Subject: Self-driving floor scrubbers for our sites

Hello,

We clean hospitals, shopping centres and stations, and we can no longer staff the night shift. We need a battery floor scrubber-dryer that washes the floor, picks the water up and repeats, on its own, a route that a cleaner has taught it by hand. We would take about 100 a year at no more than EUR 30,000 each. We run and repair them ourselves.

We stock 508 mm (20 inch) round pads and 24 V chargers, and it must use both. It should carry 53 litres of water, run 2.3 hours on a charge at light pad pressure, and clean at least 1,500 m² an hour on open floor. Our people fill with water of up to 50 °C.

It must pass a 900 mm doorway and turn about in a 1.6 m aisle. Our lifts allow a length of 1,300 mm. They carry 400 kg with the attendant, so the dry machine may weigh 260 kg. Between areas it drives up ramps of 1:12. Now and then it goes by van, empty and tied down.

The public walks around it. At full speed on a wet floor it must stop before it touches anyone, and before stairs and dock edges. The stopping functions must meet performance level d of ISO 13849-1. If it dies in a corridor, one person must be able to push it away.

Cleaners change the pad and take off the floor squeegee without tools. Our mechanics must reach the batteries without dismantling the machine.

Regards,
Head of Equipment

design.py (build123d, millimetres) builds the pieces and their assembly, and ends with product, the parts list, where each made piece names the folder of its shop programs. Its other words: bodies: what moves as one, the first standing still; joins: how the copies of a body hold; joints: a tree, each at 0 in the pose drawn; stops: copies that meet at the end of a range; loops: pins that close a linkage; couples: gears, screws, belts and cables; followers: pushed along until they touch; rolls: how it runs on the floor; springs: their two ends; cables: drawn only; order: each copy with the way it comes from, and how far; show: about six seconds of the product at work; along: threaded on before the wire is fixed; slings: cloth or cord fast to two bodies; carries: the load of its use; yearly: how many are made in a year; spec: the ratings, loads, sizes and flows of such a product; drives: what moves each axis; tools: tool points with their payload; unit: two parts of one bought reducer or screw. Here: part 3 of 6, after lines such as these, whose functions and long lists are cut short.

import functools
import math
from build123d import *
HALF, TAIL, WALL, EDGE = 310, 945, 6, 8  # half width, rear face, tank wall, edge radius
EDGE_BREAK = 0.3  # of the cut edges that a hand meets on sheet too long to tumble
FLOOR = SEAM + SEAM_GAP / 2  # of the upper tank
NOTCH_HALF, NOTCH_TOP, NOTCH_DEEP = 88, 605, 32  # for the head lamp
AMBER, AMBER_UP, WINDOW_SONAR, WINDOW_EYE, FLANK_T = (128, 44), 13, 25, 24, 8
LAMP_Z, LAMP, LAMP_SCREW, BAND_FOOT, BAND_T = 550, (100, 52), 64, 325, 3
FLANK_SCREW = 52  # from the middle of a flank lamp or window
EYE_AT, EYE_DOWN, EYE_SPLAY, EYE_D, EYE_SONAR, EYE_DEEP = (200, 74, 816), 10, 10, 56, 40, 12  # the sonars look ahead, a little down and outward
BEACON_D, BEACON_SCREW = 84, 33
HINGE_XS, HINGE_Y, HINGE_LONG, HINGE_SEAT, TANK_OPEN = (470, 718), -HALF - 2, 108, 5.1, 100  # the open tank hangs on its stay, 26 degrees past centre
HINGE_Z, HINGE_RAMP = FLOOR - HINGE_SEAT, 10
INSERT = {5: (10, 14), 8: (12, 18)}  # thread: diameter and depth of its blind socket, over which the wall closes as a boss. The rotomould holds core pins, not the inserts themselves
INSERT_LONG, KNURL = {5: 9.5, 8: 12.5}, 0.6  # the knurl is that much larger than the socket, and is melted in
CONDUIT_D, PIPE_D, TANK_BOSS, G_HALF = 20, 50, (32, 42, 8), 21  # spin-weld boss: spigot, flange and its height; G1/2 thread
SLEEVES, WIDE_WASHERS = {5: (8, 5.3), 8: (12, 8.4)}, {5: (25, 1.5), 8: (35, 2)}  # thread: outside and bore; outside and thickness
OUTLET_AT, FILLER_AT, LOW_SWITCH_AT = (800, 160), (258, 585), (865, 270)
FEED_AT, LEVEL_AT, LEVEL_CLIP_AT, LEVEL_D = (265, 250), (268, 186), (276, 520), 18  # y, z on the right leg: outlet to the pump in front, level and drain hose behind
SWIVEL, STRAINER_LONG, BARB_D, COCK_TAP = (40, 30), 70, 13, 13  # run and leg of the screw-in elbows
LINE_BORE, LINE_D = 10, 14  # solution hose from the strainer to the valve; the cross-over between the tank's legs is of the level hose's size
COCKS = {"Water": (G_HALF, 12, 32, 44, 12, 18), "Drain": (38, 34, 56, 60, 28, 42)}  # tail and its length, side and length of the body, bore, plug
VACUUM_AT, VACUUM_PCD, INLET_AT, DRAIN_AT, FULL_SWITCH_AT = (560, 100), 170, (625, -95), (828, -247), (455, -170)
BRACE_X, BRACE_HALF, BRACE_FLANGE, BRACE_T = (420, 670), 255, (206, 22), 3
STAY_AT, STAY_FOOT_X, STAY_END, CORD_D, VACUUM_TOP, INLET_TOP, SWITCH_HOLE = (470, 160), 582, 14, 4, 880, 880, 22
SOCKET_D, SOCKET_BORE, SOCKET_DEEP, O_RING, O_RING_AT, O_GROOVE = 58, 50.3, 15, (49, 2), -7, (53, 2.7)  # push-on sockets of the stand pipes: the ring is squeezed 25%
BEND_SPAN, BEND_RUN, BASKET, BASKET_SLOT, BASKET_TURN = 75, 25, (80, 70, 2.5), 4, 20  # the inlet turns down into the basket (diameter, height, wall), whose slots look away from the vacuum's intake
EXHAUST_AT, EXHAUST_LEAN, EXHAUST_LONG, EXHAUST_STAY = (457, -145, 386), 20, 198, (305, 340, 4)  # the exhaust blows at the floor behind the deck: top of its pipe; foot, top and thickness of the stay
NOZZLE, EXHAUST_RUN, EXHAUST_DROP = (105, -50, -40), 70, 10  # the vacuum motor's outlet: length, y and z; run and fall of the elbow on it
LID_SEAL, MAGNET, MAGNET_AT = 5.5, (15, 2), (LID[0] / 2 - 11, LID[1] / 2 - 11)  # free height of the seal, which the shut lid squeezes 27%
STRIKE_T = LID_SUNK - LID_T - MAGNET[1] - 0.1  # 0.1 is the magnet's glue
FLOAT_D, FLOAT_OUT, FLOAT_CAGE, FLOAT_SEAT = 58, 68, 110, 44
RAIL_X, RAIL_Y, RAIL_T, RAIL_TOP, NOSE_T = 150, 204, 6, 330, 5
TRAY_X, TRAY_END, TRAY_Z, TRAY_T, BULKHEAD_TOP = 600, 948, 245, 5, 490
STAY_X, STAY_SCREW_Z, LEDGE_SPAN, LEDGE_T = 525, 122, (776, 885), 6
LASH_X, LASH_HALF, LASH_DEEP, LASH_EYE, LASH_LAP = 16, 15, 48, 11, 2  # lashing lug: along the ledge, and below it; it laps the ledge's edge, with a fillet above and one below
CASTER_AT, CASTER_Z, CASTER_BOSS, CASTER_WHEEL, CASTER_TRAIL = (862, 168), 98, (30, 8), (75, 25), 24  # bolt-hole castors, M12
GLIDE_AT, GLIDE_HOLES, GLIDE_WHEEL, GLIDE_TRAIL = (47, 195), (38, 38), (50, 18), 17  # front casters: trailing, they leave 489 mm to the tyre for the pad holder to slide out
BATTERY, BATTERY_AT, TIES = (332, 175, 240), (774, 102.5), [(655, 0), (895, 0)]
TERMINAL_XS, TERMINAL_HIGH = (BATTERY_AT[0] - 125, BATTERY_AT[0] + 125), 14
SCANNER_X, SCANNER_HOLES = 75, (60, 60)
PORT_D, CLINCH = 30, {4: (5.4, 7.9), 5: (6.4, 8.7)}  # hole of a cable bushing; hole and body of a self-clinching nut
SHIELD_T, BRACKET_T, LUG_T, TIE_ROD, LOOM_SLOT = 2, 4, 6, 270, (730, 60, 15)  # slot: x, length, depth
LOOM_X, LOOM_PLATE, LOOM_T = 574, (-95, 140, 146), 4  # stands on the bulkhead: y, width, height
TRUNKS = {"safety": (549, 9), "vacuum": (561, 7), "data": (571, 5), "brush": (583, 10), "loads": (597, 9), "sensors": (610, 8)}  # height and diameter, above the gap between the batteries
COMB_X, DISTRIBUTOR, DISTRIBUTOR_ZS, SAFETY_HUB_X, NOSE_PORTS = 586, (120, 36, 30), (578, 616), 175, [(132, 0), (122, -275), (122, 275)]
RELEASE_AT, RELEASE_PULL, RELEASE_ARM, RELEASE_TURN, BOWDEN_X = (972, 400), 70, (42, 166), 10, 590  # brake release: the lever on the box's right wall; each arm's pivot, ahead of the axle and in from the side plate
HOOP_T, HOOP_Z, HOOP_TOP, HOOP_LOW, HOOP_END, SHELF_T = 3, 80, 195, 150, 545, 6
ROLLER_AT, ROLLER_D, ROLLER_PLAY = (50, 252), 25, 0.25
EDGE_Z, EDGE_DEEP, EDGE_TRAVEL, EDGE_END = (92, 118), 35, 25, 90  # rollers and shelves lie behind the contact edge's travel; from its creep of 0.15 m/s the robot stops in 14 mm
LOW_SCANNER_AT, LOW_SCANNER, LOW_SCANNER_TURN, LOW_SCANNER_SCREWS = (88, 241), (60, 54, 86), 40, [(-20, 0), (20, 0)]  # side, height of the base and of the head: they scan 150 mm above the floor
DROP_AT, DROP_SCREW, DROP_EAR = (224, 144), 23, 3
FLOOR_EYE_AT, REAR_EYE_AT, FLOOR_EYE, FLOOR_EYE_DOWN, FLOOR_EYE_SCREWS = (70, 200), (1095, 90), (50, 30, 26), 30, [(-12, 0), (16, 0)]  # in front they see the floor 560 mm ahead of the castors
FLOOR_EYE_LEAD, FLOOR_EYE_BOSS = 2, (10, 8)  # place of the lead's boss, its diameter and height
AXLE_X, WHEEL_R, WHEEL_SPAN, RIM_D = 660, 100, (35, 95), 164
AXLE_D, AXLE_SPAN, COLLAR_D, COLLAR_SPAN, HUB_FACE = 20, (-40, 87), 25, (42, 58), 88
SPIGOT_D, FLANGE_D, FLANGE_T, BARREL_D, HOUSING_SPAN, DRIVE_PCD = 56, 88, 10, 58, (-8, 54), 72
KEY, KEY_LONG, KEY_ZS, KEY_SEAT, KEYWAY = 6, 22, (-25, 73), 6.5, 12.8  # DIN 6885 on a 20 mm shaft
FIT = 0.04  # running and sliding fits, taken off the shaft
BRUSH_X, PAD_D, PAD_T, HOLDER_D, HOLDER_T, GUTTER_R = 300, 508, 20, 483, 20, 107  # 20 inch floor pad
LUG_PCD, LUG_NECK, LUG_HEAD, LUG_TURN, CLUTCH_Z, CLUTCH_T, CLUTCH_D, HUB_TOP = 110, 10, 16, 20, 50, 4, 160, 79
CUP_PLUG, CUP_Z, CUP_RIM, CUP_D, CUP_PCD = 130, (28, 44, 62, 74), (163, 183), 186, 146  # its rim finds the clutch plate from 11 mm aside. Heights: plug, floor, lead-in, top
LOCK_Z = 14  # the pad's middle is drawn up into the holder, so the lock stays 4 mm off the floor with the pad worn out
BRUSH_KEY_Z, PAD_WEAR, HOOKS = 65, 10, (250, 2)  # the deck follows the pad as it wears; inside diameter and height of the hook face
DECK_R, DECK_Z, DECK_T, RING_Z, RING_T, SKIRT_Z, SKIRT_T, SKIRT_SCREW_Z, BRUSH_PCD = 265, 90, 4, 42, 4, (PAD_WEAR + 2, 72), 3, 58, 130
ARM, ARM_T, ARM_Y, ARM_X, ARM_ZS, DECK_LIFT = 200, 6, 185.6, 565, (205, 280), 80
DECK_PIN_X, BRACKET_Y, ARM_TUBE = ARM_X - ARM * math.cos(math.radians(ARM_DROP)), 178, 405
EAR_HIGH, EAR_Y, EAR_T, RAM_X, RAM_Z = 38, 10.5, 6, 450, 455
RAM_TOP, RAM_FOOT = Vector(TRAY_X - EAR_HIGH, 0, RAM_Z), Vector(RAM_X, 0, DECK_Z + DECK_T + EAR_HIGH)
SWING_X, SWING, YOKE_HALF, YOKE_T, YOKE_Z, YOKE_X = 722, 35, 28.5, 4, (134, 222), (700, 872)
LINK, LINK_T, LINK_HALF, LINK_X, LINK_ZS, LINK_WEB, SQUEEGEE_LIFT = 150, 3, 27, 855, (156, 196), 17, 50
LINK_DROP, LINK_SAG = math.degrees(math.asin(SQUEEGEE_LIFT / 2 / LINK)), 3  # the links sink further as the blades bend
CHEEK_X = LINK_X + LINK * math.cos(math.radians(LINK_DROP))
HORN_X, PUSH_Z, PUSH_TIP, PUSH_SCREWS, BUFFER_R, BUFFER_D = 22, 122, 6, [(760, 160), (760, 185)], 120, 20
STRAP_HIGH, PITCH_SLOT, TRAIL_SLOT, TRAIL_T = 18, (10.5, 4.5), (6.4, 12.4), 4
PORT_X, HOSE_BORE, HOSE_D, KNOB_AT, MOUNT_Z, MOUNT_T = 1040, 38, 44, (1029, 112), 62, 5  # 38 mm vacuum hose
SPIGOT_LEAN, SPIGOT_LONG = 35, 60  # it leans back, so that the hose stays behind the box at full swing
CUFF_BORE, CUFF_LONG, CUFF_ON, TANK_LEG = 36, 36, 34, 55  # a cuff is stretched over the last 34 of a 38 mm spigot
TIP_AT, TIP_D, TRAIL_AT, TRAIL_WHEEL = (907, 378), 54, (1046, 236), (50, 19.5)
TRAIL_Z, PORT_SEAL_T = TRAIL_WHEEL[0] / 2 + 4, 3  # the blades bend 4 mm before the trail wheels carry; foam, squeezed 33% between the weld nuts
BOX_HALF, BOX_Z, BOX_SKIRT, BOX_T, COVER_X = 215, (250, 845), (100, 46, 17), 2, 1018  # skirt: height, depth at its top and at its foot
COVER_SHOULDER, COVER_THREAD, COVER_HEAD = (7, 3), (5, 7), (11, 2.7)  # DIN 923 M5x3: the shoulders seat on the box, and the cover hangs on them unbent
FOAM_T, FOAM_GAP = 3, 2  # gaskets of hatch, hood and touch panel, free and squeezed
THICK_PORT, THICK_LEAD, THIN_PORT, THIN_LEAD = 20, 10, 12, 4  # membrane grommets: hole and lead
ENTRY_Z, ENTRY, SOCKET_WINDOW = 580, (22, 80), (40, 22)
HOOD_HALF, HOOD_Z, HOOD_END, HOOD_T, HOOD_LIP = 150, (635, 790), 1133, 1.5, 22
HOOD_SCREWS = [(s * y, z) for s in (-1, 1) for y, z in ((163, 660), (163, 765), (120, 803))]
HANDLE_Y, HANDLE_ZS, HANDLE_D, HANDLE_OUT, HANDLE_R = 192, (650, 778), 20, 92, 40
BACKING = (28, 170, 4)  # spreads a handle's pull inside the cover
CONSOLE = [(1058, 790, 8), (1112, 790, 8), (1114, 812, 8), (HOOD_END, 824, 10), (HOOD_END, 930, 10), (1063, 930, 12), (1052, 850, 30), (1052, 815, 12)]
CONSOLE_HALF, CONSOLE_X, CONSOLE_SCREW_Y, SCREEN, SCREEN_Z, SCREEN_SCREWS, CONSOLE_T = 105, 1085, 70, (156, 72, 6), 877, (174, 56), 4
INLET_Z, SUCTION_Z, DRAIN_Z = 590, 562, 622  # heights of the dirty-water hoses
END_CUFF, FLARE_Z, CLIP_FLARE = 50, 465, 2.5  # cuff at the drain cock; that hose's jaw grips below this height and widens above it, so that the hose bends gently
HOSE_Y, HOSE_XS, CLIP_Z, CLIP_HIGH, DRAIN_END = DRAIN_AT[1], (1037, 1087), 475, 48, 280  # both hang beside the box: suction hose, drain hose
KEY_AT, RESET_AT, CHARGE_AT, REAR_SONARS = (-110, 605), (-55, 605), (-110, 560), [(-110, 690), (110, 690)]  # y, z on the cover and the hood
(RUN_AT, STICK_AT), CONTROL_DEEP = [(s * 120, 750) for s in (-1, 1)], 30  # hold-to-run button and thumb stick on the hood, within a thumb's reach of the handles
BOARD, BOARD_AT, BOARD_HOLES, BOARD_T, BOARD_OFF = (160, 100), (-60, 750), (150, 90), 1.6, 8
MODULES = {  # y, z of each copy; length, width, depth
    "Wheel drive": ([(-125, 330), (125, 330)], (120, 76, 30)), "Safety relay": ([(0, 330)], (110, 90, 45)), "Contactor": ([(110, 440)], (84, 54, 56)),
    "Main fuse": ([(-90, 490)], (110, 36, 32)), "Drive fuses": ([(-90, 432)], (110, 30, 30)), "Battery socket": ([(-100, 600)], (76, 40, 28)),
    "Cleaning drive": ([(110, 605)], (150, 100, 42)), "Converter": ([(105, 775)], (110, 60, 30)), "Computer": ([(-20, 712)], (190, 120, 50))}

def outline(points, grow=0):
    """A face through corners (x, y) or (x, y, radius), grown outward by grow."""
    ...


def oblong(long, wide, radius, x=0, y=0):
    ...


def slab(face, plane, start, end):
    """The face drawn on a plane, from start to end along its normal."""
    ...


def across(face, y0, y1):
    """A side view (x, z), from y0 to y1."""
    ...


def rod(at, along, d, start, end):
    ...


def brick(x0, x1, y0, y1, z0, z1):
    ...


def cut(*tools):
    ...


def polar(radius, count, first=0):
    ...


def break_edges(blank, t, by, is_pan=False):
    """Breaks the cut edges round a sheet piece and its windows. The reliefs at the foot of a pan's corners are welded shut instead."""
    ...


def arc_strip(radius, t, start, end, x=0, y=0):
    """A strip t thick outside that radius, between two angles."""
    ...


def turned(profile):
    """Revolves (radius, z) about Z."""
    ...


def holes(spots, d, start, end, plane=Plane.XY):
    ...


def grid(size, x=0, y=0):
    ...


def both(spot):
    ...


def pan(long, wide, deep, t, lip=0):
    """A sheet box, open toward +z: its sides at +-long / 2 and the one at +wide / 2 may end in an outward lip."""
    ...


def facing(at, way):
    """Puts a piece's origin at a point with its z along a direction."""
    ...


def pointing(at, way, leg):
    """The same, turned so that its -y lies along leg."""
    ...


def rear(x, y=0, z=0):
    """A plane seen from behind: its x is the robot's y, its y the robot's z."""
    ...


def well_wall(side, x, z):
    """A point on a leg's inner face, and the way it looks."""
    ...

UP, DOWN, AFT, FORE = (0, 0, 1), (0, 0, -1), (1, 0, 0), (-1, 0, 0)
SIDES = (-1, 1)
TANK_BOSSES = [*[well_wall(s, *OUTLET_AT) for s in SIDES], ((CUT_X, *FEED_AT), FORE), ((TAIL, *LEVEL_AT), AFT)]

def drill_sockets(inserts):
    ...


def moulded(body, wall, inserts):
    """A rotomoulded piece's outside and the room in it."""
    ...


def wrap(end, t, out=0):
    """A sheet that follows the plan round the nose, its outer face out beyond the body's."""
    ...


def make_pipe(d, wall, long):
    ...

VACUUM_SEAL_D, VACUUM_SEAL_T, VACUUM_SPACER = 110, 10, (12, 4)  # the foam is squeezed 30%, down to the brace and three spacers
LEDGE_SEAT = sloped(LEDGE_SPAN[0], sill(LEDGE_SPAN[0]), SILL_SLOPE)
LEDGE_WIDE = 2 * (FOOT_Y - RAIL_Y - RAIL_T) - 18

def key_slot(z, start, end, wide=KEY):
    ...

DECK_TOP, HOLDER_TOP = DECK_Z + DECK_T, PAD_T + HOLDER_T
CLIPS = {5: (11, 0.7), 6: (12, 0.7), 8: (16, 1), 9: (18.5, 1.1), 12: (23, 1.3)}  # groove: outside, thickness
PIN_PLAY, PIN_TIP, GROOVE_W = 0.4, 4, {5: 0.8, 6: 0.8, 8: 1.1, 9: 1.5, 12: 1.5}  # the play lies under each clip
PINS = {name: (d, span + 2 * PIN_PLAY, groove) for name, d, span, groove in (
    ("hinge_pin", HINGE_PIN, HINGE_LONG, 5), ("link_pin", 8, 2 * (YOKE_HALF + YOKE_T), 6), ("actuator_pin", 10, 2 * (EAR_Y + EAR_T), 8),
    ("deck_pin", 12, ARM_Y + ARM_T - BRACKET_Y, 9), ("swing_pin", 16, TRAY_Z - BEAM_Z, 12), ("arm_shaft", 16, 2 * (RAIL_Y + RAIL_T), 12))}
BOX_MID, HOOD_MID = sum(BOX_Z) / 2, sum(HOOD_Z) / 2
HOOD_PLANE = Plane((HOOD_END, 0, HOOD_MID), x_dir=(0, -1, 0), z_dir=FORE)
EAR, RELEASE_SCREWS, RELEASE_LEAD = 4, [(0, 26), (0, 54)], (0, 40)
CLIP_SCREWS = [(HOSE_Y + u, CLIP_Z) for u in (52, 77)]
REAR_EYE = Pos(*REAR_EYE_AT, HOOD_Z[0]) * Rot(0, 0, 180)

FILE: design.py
def make_hood(edge_break=EDGE_BREAK):
    """The lip of its top and sides lies on a gasket, and it drains by its vents. Its corners are welded shut: they are drawn as bent"""
    high, deep = HOOD_Z[1] - HOOD_Z[0], HOOD_END - COVER_X - FOAM_GAP
    with BuildPart() as part:
        pan(2 * HOOD_HALF, high, deep, HOOD_T, HOOD_LIP)
        holes([(y, z - HOOD_MID) for y, z in HOOD_SCREWS], 4.5, deep - HOOD_T, deep)
        top = Plane((0, high / 2, HOOD_END - CONSOLE_X), x_dir=(1, 0, 0), z_dir=(0, 1, 0))
        holes([(s * CONSOLE_SCREW_Y, 0) for s in SIDES], 5.5, -HOOD_T, 0, top)
        holes([(0, 0)], THICK_PORT, -HOOD_T, 0, top)
        cut(*[slab(outline(oblong(5, 60, 2.5, x)), top.offset(-high), 0, HOOD_T) for x in range(0, 121, 15)])  # vents
        holes([(y, z - HOOD_MID) for y, z in (*REAR_SONARS, RUN_AT, STICK_AT)], 22.3, 0, HOOD_T)
        for spots, d in ((FLOOR_EYE_SCREWS, 4.5), ([(FLOOR_EYE_LEAD, 0)], FLOOR_EYE_BOSS[0] + 1)):
            holes(spots, d, 0, HOOD_T, Plane(HOOD_PLANE.location.inverse() * REAR_EYE))
        break_edges(part.part, HOOD_T, edge_break, is_pan=True)
    return part.part


def make_hood_gasket():
    out, foot, top = HOOD_HALF + HOOD_LIP - 1, HOOD_Z[0] + 2 * HOOD_T, HOOD_Z[1] + HOOD_LIP - 1
    half = [(HOOD_HALF - HOOD_T, HOOD_Z[1] - HOOD_T, 3), (HOOD_HALF - HOOD_T, foot), (out, foot), (out, top)]
    with BuildPart() as part:
        extrude(outline(half + [(-p[0], *p[1:]) for p in half[::-1]]), FOAM_T)
        holes(HOOD_SCREWS, 4.5, 0, FOAM_T)
    return part.part


PANEL_RIM, PANEL_T = oblong(SCREEN_SCREWS[0] + 12, SCREEN[1] + 10, 4), 3


def make_panel_gasket():
    with BuildPart() as part:
        extrude(outline(PANEL_RIM), FOAM_T)
        cut(slab(outline(oblong(*SCREEN), -0.5), Plane.XY, 0, FOAM_T))
        holes(grid(SCREEN_SCREWS), 5.5, 0, FOAM_T)
    return part.part


def console_body(inset):
    with BuildPart() as part:
        add(across(outline(CONSOLE, -inset), inset - CONSOLE_HALF, CONSOLE_HALF - inset))
        fillet(part.faces().sort_by(Axis.Y)[0].edges() + part.faces().sort_by(Axis.Y)[-1].edges(), 7 - inset)
    return part.part


CONSOLE_INSERTS = {"feet": [((CONSOLE_X, s * CONSOLE_SCREW_Y, HOOD_Z[1]), DOWN, 5) for s in SIDES], "panel": [((HOOD_END, y, z), AFT, 5) for y, z in grid(SCREEN_SCREWS, 0, SCREEN_Z)]}
CONSOLE_PORTS = [((CONSOLE_X, 0, HOOD_Z[1]), DOWN, PORT_D)]


def make_console():
    outside, room = moulded(console_body, CONSOLE_T, CONSOLE_INSERTS)
    with BuildPart() as part:
        add(outside)
        cut(room, *[rod(at, way, d, -2 * CONSOLE_T, 1) for at, way, d in CONSOLE_PORTS])
        cut(slab(outline(oblong(*SCREEN, 0, SCREEN_Z), 0.5), rear(HOOD_END), -2 * CONSOLE_T, 0))
        drill_sockets(CONSOLE_INSERTS)
    return part.part


HANDLE_TAP, HANDLE_DRILL = 16, 20


def make_handle():
    span = HANDLE_ZS[1] - HANDLE_ZS[0]
    with BuildPart() as part:
        with BuildLine(Plane.XZ):
            FilletPolyline((0, 0), (HANDLE_OUT, 0), (HANDLE_OUT, span), (0, span), radius=HANDLE_R)
        with BuildSketch(Plane.YZ):
            Circle(HANDLE_D / 2)
        sweep()
        holes([(0, 0), (0, span)], 8, 0, HANDLE_TAP, Plane.YZ)
        holes([(0, 0), (0, span)], 6.8, 0, HANDLE_DRILL, Plane.YZ)
    return part.part


def make_handle_plate():
    with BuildPart() as part:
        extrude(outline(oblong(*BACKING[:2], 5)), BACKING[2])
        holes([(0, z - sum(HANDLE_ZS) / 2) for z in HANDLE_ZS], 9, 0, BACKING[2])
    return part.part


def make_hose_clip():
    """Two jaws beside the cover's edge. The suction hose slides in the first; the second opens rearward, and grips the drain hose."""
    jaws, reach = [(x - COVER_X, HOSE_D / 2 + play) for x, play in zip(HOSE_XS, (0.5, -0.5))], CLIP_SCREWS[1][0] - HOSE_Y + 9
    with BuildPart() as part:
        with BuildSketch():
            add(outline([(0, 18), (jaws[1][0], 18), (jaws[1][0], 25), (EAR, 32, 12), (EAR, reach), (0, reach)]))
            add([arc_strip(radius, 4, mouth + 62, mouth + 298, x) for (x, radius), mouth in zip(jaws, (-90, 0))])
            for x, radius in jaws:
                with Locations((x, 0)):
                    Circle(radius, mode=Mode.SUBTRACT)
        extrude(amount=CLIP_HIGH / 2, both=True)
        (x, radius), foot = jaws[1], FLARE_Z - CLIP_Z
        cut(Solid.make_cone(radius, radius + CLIP_FLARE, CLIP_HIGH / 2 - foot, Plane((x, 0, foot))))
        holes([(y - HOSE_Y, 0) for y, _ in CLIP_SCREWS], 4.5, 0, EAR, Plane.YZ)
    return part.part


def make_io_board():
    with BuildPart() as part:
        extrude(outline(oblong(*BOARD, 0)), BOARD_T)
        holes(grid(BOARD_HOLES), 3.2, 0, BOARD_T)
    return part.part


# ---- Standard parts

CAP_HEADS = {4: (7, 4, 3), 5: (8.5, 5, 4), 6: (10, 6, 5)}  # diameter, height, key
BUTTON_HEADS = {3: (5.7, 1.65, 2), 4: (7.6, 2.2, 2.5), 5: (9.5, 2.75, 3), 6: (10.5, 3.3, 4), 8: (14, 4.4, 5)}


def socket(top, key, deep):
    cut(slab(outline(polar(key / math.sqrt(3), 6)), Plane.XY, top - deep, top))


def make_screw(standard, d, long):
    head, high, key = (CAP_HEADS if standard == "ISO4762" else BUTTON_HEADS)[d]
    crown = [(head / 2, high - 0.5), (head / 2 - 0.5, high)] if standard == "ISO4762" else [(head / 2, high * 0.15), (head * 0.42, high * 0.55), (key * 0.62, high)]
    with BuildPart() as part:
        turned([(0, -long), (d / 2 - 0.5, -long), (d / 2, 0.5 - long), (d / 2, 0), (head / 2, 0), *crown, (0, high)])
        socket(high, key, high * 0.6)
    return part.part


def stack(*steps, bore=0):
    """A round part from (diameter, from z, to z)."""
    turned([(bore / 2, steps[0][1]), *[(d / 2, z) for d, low, high in steps for z in (low, high)], (bore / 2, steps[-1][2])])


def make_round(*steps, bore=0):
    with BuildPart() as part:
        stack(*steps, bore=bore)
    return part.part


def make_shoulder_screw(d, long, m, threaded):
    head, high, key = {8: (13, 5.5, 4), 10: (16, 7, 5)}[d]
    with BuildPart() as part:
        stack((m, -long - threaded, -long), (d, -long, 0), (head, 0, high))
        socket(high, key, high * 0.6)
    return part.part


def make_cover_screw():
    (d, long), (m, threaded), (head, high) = COVER_SHOULDER, COVER_THREAD, COVER_HEAD
    with BuildPart() as part:
        stack((m, -threaded, 0), (d, 0, long), (head, long, long + high))
        fillet(part.faces().sort_by(Axis.Z)[-1].edges(), 1)
        cut(brick(-head, head, -0.6, 0.6, long + high / 2, long + high))
    return part.part


def make_clip(groove):
    outside, thick = CLIPS[groove]
    with BuildPart() as part:
        stack((outside, 0, thick), bore=groove)
        cut(slab(outline([(0, -0.42 * groove), (outside, -0.6 * groove), (outside, 0.6 * groove), (0, 0.42 * groove)]), Plane.XY, 0, thick))
    return part.part


def make_circlip(inside, outside, thick):
    with BuildPart() as part:
        extrude(arc_strip(inside / 2, (outside - inside) / 2, 15, 345), thick)
    return part.part


def make_insert(m):
    return make_round((INSERT[m][0], -INSERT_LONG[m], 0), bore=m)


def make_key():
    with BuildPart() as part:
        add(key_slot(0, KEY_SEAT, KEY_SEAT + KEY))
    return part.part


def make_nut(d, flats, high):
    """ISO 4032, or ISO 4035 if thin."""
    corner = flats / math.sqrt(3) + 0.1
    lead = (corner - flats / 2) * 0.75
    with BuildPart() as part:
        extrude(outline(polar(flats / math.sqrt(3), 6)), high)
        revolve(Plane.XZ.location * outline([(d / 2, 0), (flats / 2, 0), (corner, lead), (corner, high - lead), (flats / 2, high), (d / 2, high)]), Axis.Z, mode=Mode.INTERSECT)
    return part.part


def make_clinch_nut(m):
    return make_round((CLINCH[m][0], -0.9, 0), (CLINCH[m][1], 0, 2), bore=m)


def make_membrane(hole, lead):
    return make_round((hole, -5, 0), (hole + 4, 0, 3), bore=lead + 0.4)


def make_knob():
    with BuildPart() as part:
        stack((8, -15, 0), (16, 0, 9), (32, 9, 20))
        holes(polar(19, 5), 12, 9, 20)
    return part.part



MOTOR_FACE, MOTOR_END, BRAKE_END, BRAKE_SCREWS, ENCODER_SCREWS = -76, -150, -182, polar(30, 3, 90), [(-20, 0), (20, 0)]
MOTOR_SCREWS, MOTOR_FLANGE = polar(45, 4, 45), 6  # 80 mm servo flange
CARRIER = (60, -60, -46)  # the output's planet carrier, which the reducer's own bearings locate: diameter, from, to


def make_wheel_reducer():
    with BuildPart() as part:
        stack((84, MOTOR_FACE, -RAIL_T))
        add(slab(outline(oblong(80, 80, 6)), Plane.XY, MOTOR_FACE, MOTOR_FACE + 14))
        holes([(0, 0)], SPIGOT_D, HOUSING_SPAN[0] - 0.5, 0)
        holes([(0, 0)], 40.4, MOTOR_FACE, 0)
        holes([(0, 0)], CARRIER[0] + 0.4, CARRIER[1] - 0.1, CARRIER[2] + 0.1)
        holes([(0, 0)], 50, MOTOR_FACE, MOTOR_FACE + 3.5)
        holes(polar(DRIVE_PCD / 2, 4, 45), 6, -RAIL_T - 12, 0)
        holes(MOTOR_SCREWS, 5, MOTOR_FACE, MOTOR_FACE + 12)
    return part.part


def make_wheel_reducer_output():
    with BuildPart() as part:
        stack((40, -66, CARRIER[1]), CARRIER, (40, CARRIER[2], -10))
        holes([(0, 0)], 24.6, -66, -52)
        holes([(0, 0)], AXLE_D, AXLE_SPAN[0] - 2, 0)
        cut(brick(0, KEYWAY, -KEY / 2, KEY / 2, AXLE_SPAN[0] - 2, 0))
    return part.part


def make_wheel_stator():
    with BuildPart() as part:
        stack((78, MOTOR_END, MOTOR_FACE), (50 - FIT, MOTOR_FACE, MOTOR_FACE + 3))
        add(slab(outline(oblong(80, 80, 6)), Plane.XY, MOTOR_FACE - MOTOR_FLANGE, MOTOR_FACE))
        holes([(0, 0)], 12.2, MOTOR_END, 0)
        holes(MOTOR_SCREWS, 5.5, MOTOR_FACE - MOTOR_FLANGE, MOTOR_FACE)
        holes([(0, 0)], 45, -143, -83)
        holes(BRAKE_SCREWS, 4, MOTOR_END, MOTOR_END + 10)
    return part.part


def make_wheel_rotor():
    return make_round((12, BRAKE_END - 10, -142), (44, -142, -84), (12, -84, -55))


def make_wheel_brake():
    with BuildPart() as part:
        stack((72, BRAKE_END, MOTOR_END), bore=13)
        holes([(0, 0)], 49, MOTOR_END - 10, MOTOR_END - 3)
        holes(BRAKE_SCREWS, 4.5, BRAKE_END, MOTOR_END)
        holes(ENCODER_SCREWS, 3, BRAKE_END, BRAKE_END + 7)
        pivot = (-RELEASE_ARM[0], 0, -RELEASE_ARM[1])
        add([brick(pivot[0] - 7, -30, y, y + 4, pivot[2] - 7, pivot[2] + 7) for y in (-11.5, 7.5)])
        cut(rod(pivot, (0, 1, 0), 6.1, -12, 12))
    return part.part


def make_brake_arm():
    """The brake's hand release, about its pivot."""
    eye = BOWDEN_X - AXLE_X + RELEASE_ARM[0]
    with BuildPart() as part:
        add([brick(eye - 6, 0, -7, 7, -2, 2), rod((0, 0, 0), (0, 1, 0), 6, -11.5, 11.5)])
        holes([(eye, 0)], 3, -2, 2)
    return part.part


def make_release_base():
    with BuildPart() as part:
        extrude(outline(oblong(36, 100, 5, 0, 30)), EAR)
        add([rod((0, 0, 0), UP, 30, 0, 10), brick(-7, 7, 66, 80, 0, 18)])
        holes([(0, 0)], 10.1, 1, 10)
        holes(RELEASE_SCREWS, 4.5, 0, EAR)
    return part.part


def make_release_lever():
    with BuildPart() as part:
        stack((10, 1.5, 10.5), (30, 10.5, 16.5))
        add(slab(outline(oblong(16, 110, 8, 0, -55)), Plane.XY, 10.5, 16.5))
    return part.part


def make_wheel_encoder():
    with BuildPart() as part:
        stack((30, BRAKE_END - 18, BRAKE_END - 2), (48, BRAKE_END - 2, BRAKE_END))
        holes([(0, 0)], 18.4, BRAKE_END - 13, BRAKE_END)
        holes(ENCODER_SCREWS, 3.4, BRAKE_END - 2, BRAKE_END)
    return part.part


def make_caster_head():
    with BuildPart() as part:
        stack((62, -8, 0), (CASTER_BOSS[0], 0, CASTER_BOSS[1]))
        holes([(0, 0)], 12, -5, CASTER_BOSS[1])
    return part.part

def make_caster_plate():
    with BuildPart() as part:
        add(slab(outline(oblong(50, 50, 5)), Plane.XY, -2.5, 0))
        stack((38, -7.5, -2.5))
        holes(grid(GLIDE_HOLES), 5.5, -2.5, 0)
    return part.part


def make_fork(high, wheel, trail, top, race):
    axle, half = wheel[0] / 2 - high, wheel[1] / 2 + 0.5
    with BuildPart() as part:
        stack((race, top - 6, top))
        for s in SIDES:
            add(across(outline([(-race * 0.25, top - 5), (race * 0.3, top - 5), (trail + 9, axle - 8, 6), (trail - 9, axle - 8, 6)]), *sorted((s * half, s * (half + 2.5)))))
        add(rod((trail, 0, axle), (0, 1, 0), 8, -half - 4, half + 4))
    return part.part


def make_caster_wheel(d, wide):
    with BuildPart() as part:
        turned([(4.05, -wide / 2), (d / 2, -wide / 2, 4), (d / 2, wide / 2, 4), (4.05, wide / 2)])
    return part.part


BRUSH_GEAR_TOP, BRUSH_MOTOR_TOP, BRUSH_MOTOR_SCREWS = 165, 385, polar(70, 4, 45)
BRUSH_MOTOR_BORE = 17.2  # goes through the end shield, under a cap: the shaft stands on an anvil while the sun pinion is pressed on


def make_brush_reducer():
    with BuildPart() as part:
        stack((62, DECK_Z - 4, DECK_TOP), (150, DECK_TOP, DECK_TOP + 16), (116, DECK_TOP + 16, BRUSH_GEAR_TOP - 12), (154, BRUSH_GEAR_TOP - 12, BRUSH_GEAR_TOP), bore=28.2)
        holes(BRUSH_MOTOR_SCREWS, 6, BRUSH_GEAR_TOP - 12, BRUSH_GEAR_TOP)
        holes([(0, 0)], 80.4, 120, BRUSH_GEAR_TOP)
        holes(polar(BRUSH_PCD / 2, 4, 45), 8, DECK_TOP, DECK_TOP + 16)
    return part.part


def make_brush_shaft():
    with BuildPart() as part:
        stack((AXLE_D - FIT, CLUTCH_Z + 1, HUB_TOP), (28, HUB_TOP, 120.5), (80, 120.5, 158))
        holes([(0, 0)], 30.6, 142, 158)
        holes([(0, 0)], 8, CLUTCH_Z, CLUTCH_Z + 19)
        cut(key_slot(BRUSH_KEY_Z, KEY_SEAT, AXLE_D))
    return part.part


def make_brush_stator():
    with BuildPart() as part:
        stack((80.4 - FIT, BRUSH_GEAR_TOP - 3, BRUSH_GEAR_TOP), (154, BRUSH_GEAR_TOP, BRUSH_GEAR_TOP + MOTOR_FLANGE), (125, BRUSH_GEAR_TOP + MOTOR_FLANGE, BRUSH_MOTOR_TOP - 30), (112, BRUSH_MOTOR_TOP - 30, BRUSH_MOTOR_TOP))
        holes(BRUSH_MOTOR_SCREWS, 6.6, BRUSH_GEAR_TOP, BRUSH_GEAR_TOP + MOTOR_FLANGE)
        holes([(0, 0)], BRUSH_MOTOR_BORE, BRUSH_GEAR_TOP - 3, BRUSH_MOTOR_TOP)
        holes([(0, 0)], 81, 185, 335)
    return part.part


def make_brush_rotor():
    return make_round((17, 144, 186), (80, 186, 334), (17, 334, BRUSH_MOTOR_TOP - 9))


def make_pad():
    with BuildPart() as part:
        turned([(72, 0), (PAD_D / 2, 0), (PAD_D / 2, PAD_T), (64, PAD_T), (60, CUP_Z[0]), (42, CUP_Z[0]), (42, LOCK_Z + 3), (57, LOCK_Z + 3)])
    return part.part


def make_ram_case():
    with BuildPart() as part:
        add(across(outline([(-12, -32), (12, -32), (12, 12, 11.5), (-12, 12, 11.5)]), -10, 10))
        add(slab(outline(oblong(42, 86, 18, 0, -22)), Plane.XY, -68, -32))
        add([rod((0, 0, 0), DOWN, 36, 68, 245), rod((0, -43, 0), DOWN, 38, 68, 160)])
        holes([(0, 0)], 20.1, -245, -68)
        holes([(0, 0)], 10.1, -11, 11, Plane.XZ)
    return part.part


def make_ram_rod():
    with BuildPart() as part:
        stack((20, -11, 185))
        holes([(0, 0)], 10.1, -11, 11, Plane.XZ)
    return part.part


def make_push_case():
    with BuildPart() as part:
        add(slab(outline([(-15, PUSH_Z - 14, 8), (15, PUSH_Z - 14, 8), (YOKE_HALF, 148), (YOKE_HALF, 197, 4), (-YOKE_HALF, 197, 4), (-YOKE_HALF, 148)]), Plane.YZ, 742, 778))
        add([rod((0, 0, PUSH_Z), AFT, 26, 778, 850), rod((0, 0, 168), AFT, 34, 778, 835)])
        cut(rod((0, 0, PUSH_Z), AFT, 2 * PUSH_TIP + 0.1, 785, 850))
        for s in SIDES:
            cut(*[rod((x, s * YOKE_HALF, z), (0, s, 0), 5, -10, 0) for x, z in PUSH_SCREWS])
    return part.part


def make_push_rod():
    with BuildPart() as part:
        turned([(0, -75), (PUSH_TIP, -75), (PUSH_TIP, PUSH_TIP, PUSH_TIP), (0, PUSH_TIP)])
    return part.part


def make_module(size):
    with BuildPart() as part:
        extrude(outline(oblong(size[0], size[1], 3)), EAR)
        extrude(outline(oblong(size[0] - 26, size[1], 3)), size[2])
        holes([(s * (size[0] / 2 - 6), 0) for s in SIDES], 4.5, 0, EAR)
    return part.part


def make_battery_socket():
    with BuildPart() as part:
        add(make_module(MODULES["Battery socket"][1]))
        cut(slab(outline(oblong(*SOCKET_WINDOW, 4), -2), Plane.XY, 0, 22))
    return part.part


def make_battery_plug():
    with BuildPart() as part:
        add([slab(outline(oblong(*SOCKET_WINDOW, 4), grow), Plane.XY, *span) for grow, span in ((3, (-52, -BOX_T)), (FIT / 2 - 2, (-BOX_T, 21)))])
    return part.part


def make_entry_plate():
    with BuildPart() as part:
        add([slab(outline(oblong(*ENTRY, 3), grow), Plane.XY, *span) for grow, span in ((0, (-5, 0)), (5, (0, 5)))])
        for z, d in TRUNKS.values():
            holes([(0, z - ENTRY_Z)], d + 0.4, -5, 5)
    return part.part


def make_pump():
    with BuildPart() as part:
        extrude(outline(oblong(76, 24, 5)), EAR)
        add([brick(-12, 12, -12, 12, 0, 12), rod((0, 0, 30), (0, 1, 0), 48, -55, 55)])
        holes([(-32, 0), (32, 0)], 4.5, 0, EAR)
    return part.part


def make_strainer():
    with BuildPart() as part:
        stack((G_HALF, -12, 0), (30, 0, 48), (LINE_BORE, 48, STRAINER_LONG))
        add(rod((0, 0, 24), (0, -1, 0), 44, 8, 60))
        holes([(0, 0)], LINE_BORE - 3, -12, STRAINER_LONG)
    return part.part


def make_cock(tail, tail_long, side, long, bore, plug, outlet=0):
    """A plug valve's body: the water runs along z, and the plug goes in along -y."""
    with BuildPart() as part:
        stack((tail, -tail_long, 0))
        extrude(outline(oblong(side, side, side / 5)), long)
        holes([(0, 0)], bore, -tail_long, long)
        holes([(0, 0)], outlet or bore, long - COCK_TAP, long)
        cut(rod((0, 0, long / 2), (0, 1, 0), plug + 0.1, 3 - side / 2, side))
    return part.part


def make_cock_plug(tail, tail_long, side, long, bore, plug):
    with BuildPart() as part:
        add([rod((0, 0, 0), (0, 1, 0), plug, 3.05 - side / 2, side / 2 + 2), across(outline(oblong(8, side, 3)), side / 2 + 2, side / 2 + 14)])
        holes([(0, 0)], bore, -plug, plug)
    return part.part


def make_valve():
    with BuildPart() as part:
        stack((12, -9, 0), (26, 0, 34), (LINE_BORE, 34, 54), bore=6)
        add(rod((0, 0, 20), (0, 1, 0), 28, 10, 50))
    return part.part


def make_scanner():
    with BuildPart() as part:
        add(slab(outline(oblong(80, 80, 8)), Plane.XY, -52, 0))
        turned([(0, -104), (30, -104, 4), (37, -52), (0, -52)])
        holes(grid(SCANNER_HOLES), 5, -9, 0)
    return part.part


def make_low_scanner():
    side, base, high = LOW_SCANNER
    with BuildPart() as part:
        extrude(outline(oblong(side, side, 6)), base)
        turned([(0, base), (side / 2 - 2, base), (side / 2 - 5, high, 3), (0, high)])
        holes(LOW_SCANNER_SCREWS, 5, 0, 9)
    return part.part


def make_floor_sensor():
    """Hangs under a plate, through which its lead's boss goes, and looks out of its slanted face."""
    long, wide, high = FLOOR_EYE
    with BuildPart() as part:
        add(across(outline([(-long / 2, 0), (long / 2, 0), (long / 2, -high, 3), (high * math.tan(math.radians(FLOOR_EYE_DOWN)) - long / 2, -high, 3)]), -wide / 2, wide / 2))
        add(rod((FLOOR_EYE_LEAD, 0, 0), UP, FLOOR_EYE_BOSS[0], 0, FLOOR_EYE_BOSS[1]))
        holes(FLOOR_EYE_SCREWS, 4, -8, 0)
    return part.part


def make_front_sonar():
    """A perforated guard, sunk inside a rim."""
    with BuildPart() as part:
        stack((EYE_SONAR, -EYE_DEEP, 0))
        holes([(0, 0)], EYE_SONAR - 5, -1, 0)
        holes([(0, 0), *polar(7, 6), *polar(13.5, 12)], 4, -3, 0)
    return part.part


def make_drop_sensor():
    with BuildPart() as part:
        extrude(outline(oblong(34, 62, 3)), 10)
        holes([(0, v) for v in (-DROP_SCREW, DROP_SCREW)], 3.4, 0, 10)
        holes([(0, v) for v in (-DROP_SCREW, DROP_SCREW)], 7, DROP_EAR, 10)
    return part.part


def make_contact_edge():
    with BuildPart() as part:
        add(slab(wrap(EDGE_END, EDGE_DEEP, EDGE_DEEP), Plane.XY, *EDGE_Z))
    return part.part


def make_amber_lamp():
    with BuildPart() as part:
        extrude(outline(oblong(*AMBER, 6)), FLANK_T)
        fillet(part.faces().sort_by(Axis.Z)[-1].edges(), 3)
        holes([(-FLANK_SCREW, 0), (FLANK_SCREW, 0)], 5.5, 0, FLANK_T)
        holes([(-FLANK_SCREW, 0), (FLANK_SCREW, 0)], 10.5, 4, FLANK_T)
    return part.part


def make_head_lamp():
    with BuildPart() as part:
        extrude(outline(oblong(*LAMP, 20)), NOTCH_DEEP + 1)
        fillet(part.faces().sort_by(Axis.Z)[-1].edges(), 3)
        extrude(outline(oblong(2 * LAMP_SCREW + 16, 20, 8)), 4)
        holes([(-LAMP_SCREW, 0), (LAMP_SCREW, 0)], 5.5, 0, 4)
    return part.part


def make_beacon():
    with BuildPart() as part:
        turned([(0, 0), (BEACON_D / 2, 0), (BEACON_D / 2, 12), (BEACON_D / 2 - 3, 12), (BEACON_D / 2 - 7, 50, 26), (0, 50)])
        holes([(0, s * BEACON_SCREW) for s in SIDES], 5.5, 0, 50)
        holes([(0, s * BEACON_SCREW) for s in SIDES], 10.5, 4, 50)
    return part.part


def make_stop_button():
    with BuildPart() as part:
        turned([(0, -42), (11, -42), (11, 0), (15, 0), (15, 14), (25, 16), (25, 28, 8), (0, 30)])
    return part.part


def make_touch_panel():
    with BuildPart() as part:
        extrude(outline(PANEL_RIM), PANEL_T)
        add(slab(outline(oblong(*SCREEN), -1), Plane.XY, -28, 0))
        holes(grid(SCREEN_SCREWS), 5.5, 0, PANEL_T)
    return part.part


def elbow(d, bore, run, radius, leg):
    """A pipe that comes along +z, bends toward -y at z = run and goes on for leg."""
    for size, mode in ((d, Mode.ADD), (bore, Mode.SUBTRACT)):
        disc = Face(Wire.make_circle(size / 2, Plane.XY.offset(run - radius)))
        bend = Solid.revolve(disc, 90, Axis((0, -radius, run - radius), (1, 0, 0)))
        add([rod((0, 0, 0), UP, size, 0, run - radius), bend, rod((0, 0, run), (0, -1, 0), size, radius, leg)], mode=mode)


def make_swivel_elbow():
    with BuildPart() as part:
        stack((G_HALF, -12, 0))
        extrude(outline(polar(24 / math.sqrt(3), 6)), 8)
        elbow(BARB_D, BARB_D - 3, SWIVEL[0], BARB_D / 2 + 2, SWIVEL[1])
        holes([(0, 0)], BARB_D - 3, -12, 8)
    return part.part


def make_tank_elbow(d, bore, spigot, run, leg):
    """A spin-weld fitting whose spigot goes into a tank's wall at z = 0."""
    with BuildPart() as part:
        stack((spigot, -WALL, 0), (spigot + 10, 0, 3))
        elbow(d, bore, run, d / 2 + 2, leg)
        holes([(0, 0)], bore, -WALL, 3)
    return part.part


def make_pipe_elbow():
    with BuildPart() as part:
        stack((PIPE_D + 6, -15, 5))
        elbow(HOSE_BORE, HOSE_BORE - 5, FLOOR - 20 - INLET_Z, 21, TANK_LEG)
        holes([(0, 0)], PIPE_D, -15, 0)
        holes([(0, 0)], HOSE_BORE - 5, 0, 5)
    return part.part


def make_exhaust_elbow():
    with BuildPart() as part:
        elbow(HOSE_D + 4, CUFF_BORE, EXHAUST_RUN, HOSE_D / 2 + 4, TANK_LEG)
    return part.part


def make_cup(d, high, bore, deep):
    with BuildPart() as part:
        stack((d, 0, high))
        holes([(0, 0)], bore, 0, deep)
    return part.part


def socket_bore():
    """The bore and the O-ring's groove of a socket that pushes onto a stand pipe."""
    holes([(0, 0)], SOCKET_BORE, -SOCKET_DEEP, 0)
    holes([(0, 0)], O_GROOVE[0], O_RING_AT - O_GROOVE[1] / 2, O_RING_AT + O_GROOVE[1] / 2)


def make_o_ring():
    with BuildPart() as part:
        Torus(sum(O_RING) / 2, O_RING[1] / 2)
    return part.part


def make_inlet_bend():
    """A return bend toward +x that pushes onto the stand pipe, whose end lies at z = 0."""
    with BuildPart() as part:
        stack((SOCKET_D, -SOCKET_DEEP, 3))
        for d, mode in ((PIPE_D, Mode.ADD), (PIPE_D - 6, Mode.SUBTRACT)):
            disc = Face(Wire.make_circle(d / 2, Plane.XY.offset(BEND_RUN)))
            add([rod((0, 0, 0), UP, d, 0, BEND_RUN), Solid.revolve(disc, 180, Axis((BEND_SPAN / 2, 0, BEND_RUN), (0, 1, 0))), rod((BEND_SPAN, 0, BEND_RUN), DOWN, d, 0, SOCKET_DEEP)], mode=mode)
        socket_bore()
    return part.part


def make_debris_basket():
    """Pushes up onto the bend's end, at z = 0, and hangs along +z. Its half toward +x is slotted; the other is a baffle, and faces the vacuum's intake."""
    d, high, wall = BASKET
    with BuildPart() as part:
        turned([(PIPE_D / 2 - 3, 0), (SOCKET_BORE / 2, 0), (SOCKET_BORE / 2, 1 - SOCKET_DEEP), (SOCKET_BORE / 2 + 1, -SOCKET_DEEP), (SOCKET_D / 2, -SOCKET_DEEP), (SOCKET_D / 2, 0), (d / 2, 11, 4), (d / 2, high, 4),
                (0, high), (0, high - wall), (d / 2 - wall, high - wall, 1.5), (d / 2 - wall, 12, 1.5), (SOCKET_D / 2 - 1, wall), (PIPE_D / 2 - 3, wall)])
        socket_bore()
        cut(*[Rot(0, 0, a) * brick(d / 4, d, -BASKET_SLOT / 2, BASKET_SLOT / 2, 16, high - 6) for a in range(-72, 73, 12)])
        holes([(0, 0), *polar(10, 6), *polar(20, 12), *polar(30, 18)], BASKET_SLOT, high - wall, high)
    return part.part


def make_float_head():
    """Pushes onto the stand pipe. Its cage hangs beside the pipe, and the rising ball shuts the seat at its top."""
    cage = [(0, -FLOAT_OUT)]
    with BuildPart() as part:
        add([rod((0, 0, 0), UP, SOCKET_D, -SOCKET_DEEP, 0), rod((*cage[0], 0), UP, FLOAT_D + 10, -FLOAT_CAGE, 0), slab(outline(oblong(72, FLOAT_OUT + 72, 35, 0, -FLOAT_OUT / 2)), Plane.XY, 0, 36)])
        cut(slab(outline(oblong(66, FLOAT_OUT + 66, 32, 0, -FLOAT_OUT / 2)), Plane.XY, 3, 33))
        socket_bore()
        holes([(0, 0), *cage], FLOAT_SEAT, 0, 3)
        holes(cage, FLOAT_D + 4, 3 - FLOAT_CAGE, 0)
        holes([(x, y - FLOAT_OUT) for x, y in polar(20, 6)], 12, -FLOAT_CAGE, 3 - FLOAT_CAGE)
        cut(*[Pos(*cage[0]) * Rot(0, 0, a) * brick(-36, 36, -5, 5, 10 - FLOAT_CAGE, -18) for a in range(0, 180, 30)])
    return part.part


def make_stay_cord():
    """Hangs in a bight from the tank to the bulkhead, and is taut with the tank open."""
    radius, top, foot = (STAY_FOOT_X - STAY_AT[0]) / 4, FLOOR - BRACE_T - STAY_END, BULKHEAD_TOP + STAY_END
    opened = Vector(0, HINGE_Y, HINGE_Z) + Vector(STAY_AT[0], STAY_AT[1] - HINGE_Y, top - HINGE_Z).rotate(Axis.X, TANK_OPEN)
    rise = ((opened - Vector(STAY_FOOT_X, STAY_AT[1], foot)).length - (top - foot) - 2 * math.pi * radius) / 2
    x, crest = STAY_AT[0], foot + 10
    with BuildPart() as part:
        with BuildLine(Plane.XZ.offset(-STAY_AT[1])):
            Line((x, top), (x, crest - rise))
            ThreePointArc((x, crest - rise), (x + radius, crest - rise - radius), (x + 2 * radius, crest - rise))
            Line((x + 2 * radius, crest - rise), (x + 2 * radius, crest))
            ThreePointArc((x + 2 * radius, crest), (x + 3 * radius, crest + radius), (STAY_FOOT_X, crest))
            Line((STAY_FOOT_X, crest), (STAY_FOOT_X, foot))
        with BuildSketch(Plane((*STAY_AT, top))):
            Circle(CORD_D / 2)
        sweep()
        add([rod((*STAY_AT, top), UP, CORD_D, 0, 12), rod((STAY_FOOT_X, STAY_AT[1], foot), DOWN, CORD_D, 0, 12)])
    return part.part


def make_stay_end():
    with BuildPart() as part:
        stack((5, -12, 0), (16, 0, 4), (8, 4, STAY_END))
        holes([(0, 0)], CORD_D, STAY_END - 12, STAY_END)
    return part.part


def make_strike():
    with BuildPart() as part:
        stack((5, -10, 0), (MAGNET[0], 0, STRIKE_T))
        socket(STRIKE_T, 2.5, 3)
    return part.part


def make_ball(d):
    with BuildPart() as part:
        Sphere(d / 2)
    return part.part


def make_drain_hose():
    """The part that hangs from the clip, from its end upward: cuff, ribs."""
    long = FLARE_Z - DRAIN_END
    ribs = [p for z in range(END_CUFF + 2, int(long) - 9, 9) for p in ((HOSE_D / 2, z), (HOSE_D / 2, z + 5), (HOSE_D / 2 - 2.5, z + 5.5), (HOSE_D / 2 - 2.5, z + 8.5))]
    with BuildPart() as part:
        turned([(CUFF_BORE / 2, 0), (HOSE_D / 2 + 2, 0), (HOSE_D / 2 + 2, END_CUFF), *ribs, (HOSE_D / 2, long - 4), (HOSE_D / 2, long), (CUFF_BORE / 2, long)])
    return part.part


def make_hose_band():
    with BuildPart() as part:
        stack((HOSE_D + 6, 0, 16), bore=HOSE_D + 4)
        add(rod((HOSE_D / 2 + 7, 0, 8), (0, 1, 0), 9, -11, 11))  # worm
    return part.part


def make_vacuum_case():
    with BuildPart() as part:
        stack((90, -134, -62), (145, -62, 0))
        add(slab(outline([(x, y, 10) for x, y in polar(VACUUM_PCD / 2 + 20, 3, 60)]), Plane.XY, -4, 0))
        add(rod((0, *NOZZLE[1:]), FORE, HOSE_BORE, 0, NOZZLE[0]))
        for d, low, high in ((PIPE_D - 4, -8, 0), (133, -56, -8), (12.2, -128, -56), (51, -120, -68)):
            holes([(0, 0)], d, low, high)
        cut(rod((0, *NOZZLE[1:]), FORE, HOSE_BORE - 4, 20, NOZZLE[0]))
        holes(polar(VACUUM_PCD / 2, 3, 60), 6.6, -4, 0)
    return part.part


def make_loom_clip():
    """A comb that opens to take the leads."""
    with BuildPart() as part:
        stack((5, -6, 0), (10, 0, 8))
        add(slab(outline(oblong(18, TRUNKS["sensors"][0] - BULKHEAD_TOP + 2, 4, 0, (TRUNKS["sensors"][0] - BULKHEAD_TOP + 18) / 2)), Plane.YZ, -5, 5))
        for name, (z, d) in TRUNKS.items():
            if name != "vacuum":
                holes([(0, z - BULKHEAD_TOP)], d + 0.6, -5, 5, Plane.YZ)
    return part.part


def make_level_clip():
    out = TANK_BOSS[2] + SWIVEL[0]
    with BuildPart() as part:
        stack((5, -9, 0), (10, 0, out - LEVEL_D / 2))
        add(rod((0, 0, out), (0, 1, 0), LEVEL_D + 7, -6, 6))
        cut(rod((0, 0, out), (0, 1, 0), LEVEL_D + 1, -7, 7))
    return part.part


def make_terminal_boot():
    with BuildPart() as part:
        stack((26, 0, TERMINAL_HIGH + 5), bore=12)
        holes([(0, 0)], 19, 0, TERMINAL_HIGH)
    return part.part


def make_battery():
    with BuildPart() as part:
        extrude(outline(oblong(*BATTERY[:2], 6)), BATTERY[2])
        fillet(part.faces().sort_by(Axis.Z)[0].edges(), 2.5)
        add([rod((x - BATTERY_AT[0], 0, BATTERY[2]), UP, 20, 0, TERMINAL_HIGH) for x in TERMINAL_XS])  # M8 terminals
    return part.part


# ---- Places

def side_view(y):
    """Stands a piece drawn as a side view with its top face toward -y and its underside at y."""
    return Plane.XZ.offset(-y).location


def pair(y, t):
    """Two such pieces, t thick, whose inner faces lie y from the centre line."""
    return [side_view(-y), side_view(y + t)]


DRIVES = [Plane((AXLE_X, s * (RAIL_Y + RAIL_T), WHEEL_R), x_dir=AFT, z_dir=(0, s, 0)).location for s in SIDES]
DECK = Pos(BRUSH_X, 0, 0)
RAM_TILT = Rot(0, math.degrees(math.atan2((RAM_TOP - RAM_FOOT).X, (RAM_TOP - RAM_FOOT).Z)), 0)
DECK_PINS = [z - DECK_LIFT / 2 for z in ARM_ZS]
CHEEK_PINS = [z - SQUEEGEE_LIFT / 2 for z in LINK_ZS]
LINKS = [Pos(LINK_X, 0, LINK_ZS[0]) * Rot(0, LINK_DROP, 0), Pos(LINK_X, 0, LINK_ZS[1]) * Rot(0, LINK_DROP, 0) * Rot(180, 0, 0)]
PUSH_ARM = LINK_ZS[0] - PUSH_Z
PUSH_LOW, PUSH_X, PUSH_HIGH = (LINK_X + (HORN_X - PUSH_TIP - PUSH_ARM * math.sin(math.radians(drop))) / math.cos(math.radians(drop)) for drop in (LINK_DROP + LINK_SAG, LINK_DROP, -LINK_DROP))
SPRING_FROM, SPRING_TO = Vector(LINK_X, 0, LINK_ZS[0]), Vector(CHEEK_X, 0, CHEEK_PINS[1])
SPRING_WAY, SPRING_LONG, SPRING_D, SPRING_WIRE = (SPRING_TO - SPRING_FROM).normalized(), (SPRING_TO - SPRING_FROM).length - 8, 14, 2
CASTERS = [Pos(*spot, CASTER_Z) for spot in both(CASTER_AT)]
GLIDE_Z = HOOP_Z - SHELF_T
GLIDES = [Pos(*spot, GLIDE_Z) for spot in both(GLIDE_AT)]
HINGES = [Pos(x, HINGE_Y, HINGE_Z) for x in HINGE_XS]
VACUUM = Pos(*VACUUM_AT, FLOOR - BRACE_T - VACUUM_SPACER[1])
WASHERS = {4: (9, 0.8, 4.3), 6: (12, 1.6, 6.4)}  # ISO 7089: outside, thickness, bore
TRAIL_SEAT = TRAIL_AT[1] + TRAIL_T + WASHERS[6][1]
TRAILS = [Plane((TRAIL_AT[0], s * (TRAIL_SEAT + TRAIL_WHEEL[1] + ROLLER_PLAY), TRAIL_Z), z_dir=(0, -s, 0)).location for s in SIDES]
LASHINGS = [LEDGE_SEAT.location * Pos(LASH_X, 0, -LEDGE_T) * at for at in pair(RAIL_Y + RAIL_T + LEDGE_WIDE, LUG_T)]
SPIGOT = Pos(PORT_X, 0, MOUNT_Z + MOUNT_T) * Rot(0, SPIGOT_LEAN, 0)
EXHAUST = Pos(*EXHAUST_AT) * Rot(0, -EXHAUST_LEAN, 0)
EXHAUST_ELBOW = pointing((VACUUM * Pos(CUFF_ON - NOZZLE[0], *NOZZLE[1:])).position, FORE, Vector(0, -1, 0).rotate(Axis.X, EXHAUST_DROP))
BASKET_AT = Pos(INLET_AT[0] + BEND_SPAN, INLET_AT[1], INLET_TOP + BEND_RUN - SOCKET_DEEP) * Rot(0, 0, -BASKET_TURN) * Rot(180, 0, 0)
CUFFS = [SPIGOT * Pos(0, 0, SPIGOT_LONG - CUFF_ON), *[facing((x + TANK_LEG - CUFF_ON, y, z), AFT) for (x, y), z in ((INLET_AT, INLET_Z), (DRAIN_AT, DRAIN_Z))], EXHAUST * Pos(0, 0, -CUFF_ON)]
DRAIN_HOSE = Pos(HOSE_XS[1], HOSE_Y, DRAIN_END)
BOSSES = [facing(at, way) for at, way in TANK_BOSSES]
BOSS_FACES = [(at * Pos(0, 0, TANK_BOSS[2])).position for at in BOSSES]
SWIVELS = [pointing(BOSS_FACES[k], TANK_BOSSES[k][1], leg) for k, leg in ((0, FORE), (1, FORE), (3, UP))]
COCK_AT = {"Water": pointing(BOSS_FACES[2], FORE, DOWN), "Drain": pointing(DRAIN_HOSE.position, DOWN, (0, -1, 0))}
PLUG_AT = {name: at * Pos(0, 0, COCKS[name][3] / 2) for name, at in COCK_AT.items()}
STRAINER = COCK_AT["Water"] * Pos(0, 0, COCKS["Water"][3])
FLOOR_EYES = [Pos(*spot, RAIL_TOP) for spot in both(FLOOR_EYE_AT)]
BRAKE_ARMS = [at * Pos(-RELEASE_ARM[0], 0, -RELEASE_ARM[1]) for at in DRIVES]
LOOM_FRONT = [Plane((LOOM_X, LOOM_PLATE[0], z), x_dir=(0, 1, 0), z_dir=FORE).location for z in DISTRIBUTOR_ZS]
BATTERY_TOP = TRAY_Z + BATTERY[2]
FLOAT_AT = Vector(VACUUM_AT[0], VACUUM_AT[1] - FLOAT_OUT, VACUUM_TOP - FLOAT_CAGE + 3 + FLOAT_D / 2)
FLOAT_RISE = VACUUM_TOP - math.sqrt(FLOAT_D ** 2 - FLOAT_SEAT ** 2) / 2 - FLOAT_AT.Z
SWITCHES = [facing(*well_wall(1, *LOW_SWITCH_AT)), facing((*FULL_SWITCH_AT, FLOOR), DOWN)]
MIRROR = Rot(180, 0, 0)


def make_washer(m):
    d, thick, bore = WASHERS[m]
    return make_round((d, 0, thick), bore=bore)


def make_wide_washer(m):
    return make_round((WIDE_WASHERS[m][0], 0, WIDE_WASHERS[m][1]), bore=SLEEVES[m][1])


def make_sleeve(m, long):
    return make_round((SLEEVES[m][0], 0, long), bore=SLEEVES[m][1])


def make_spring():
    return make_pipe(SPRING_D, SPRING_WIRE, SPRING_LONG)


def over(inserts, grip):
    """Screws that hold a part of that thickness to these inserts."""
    return [facing(Vector(at) + Vector(way) * grip, way) for at, way, _ in inserts]


def behind(spots, x):
    return [facing((x, y, z), AFT) for y, z in spots]


def sideways(spots, y, inward=False):
    return [facing((x, s * y, z), (0, -s if inward else s, 0)) for x, z in spots for s in SIDES]


def upright(spots, z, way=UP):
    return [facing((x, y, z), way) for x, y in spots]


def pin_places(spots, y):
    return [facing((x, -y, z), (0, 1, 0)) for x, z in spots]


PIN_PLACES = {  # by use: the pin's kind and its places
    "hinge pins": ("hinge_pin", [facing((x + HINGE_LONG / 2, HINGE_Y, HINGE_Z), FORE) for x in HINGE_XS]),
    "yoke pins": ("link_pin", pin_places([(LINK_X, z) for z in LINK_ZS], YOKE_HALF + YOKE_T)),
    "cheek pin": ("link_pin", pin_places([(CHEEK_X, CHEEK_PINS[0])], YOKE_HALF + YOKE_T)),
    "ram top": ("actuator_pin", pin_places([(RAM_TOP.X, RAM_TOP.Z)], EAR_Y + EAR_T)),
    "ram foot": ("actuator_pin", pin_places([(RAM_FOOT.X, RAM_FOOT.Z)], EAR_Y + EAR_T)),
    "deck pins": ("deck_pin", sideways([(DECK_PIN_X, z) for z in DECK_PINS], BRACKET_Y)),
    "swing pin": ("swing_pin", upright([(SWING_X, 0)], TRAY_Z, DOWN)),
    "arm shafts": ("arm_shaft", pin_places([(ARM_X, z) for z in ARM_ZS], RAIL_Y + RAIL_T))}


def pins(kind):
    return {use: [at * Pos(0, 0, -PIN_PLAY) for at in spots] for use, (name, spots) in PIN_PLACES.items() if name == kind}


def clips(groove):
    return {use + " clips": [at * Pos(0, 0, z - PIN_PLAY) for at in spots for z in (-CLIPS[groove][1], PINS[name][1])] for use, (name, spots) in PIN_PLACES.items() if PINS[name][2] == groove}
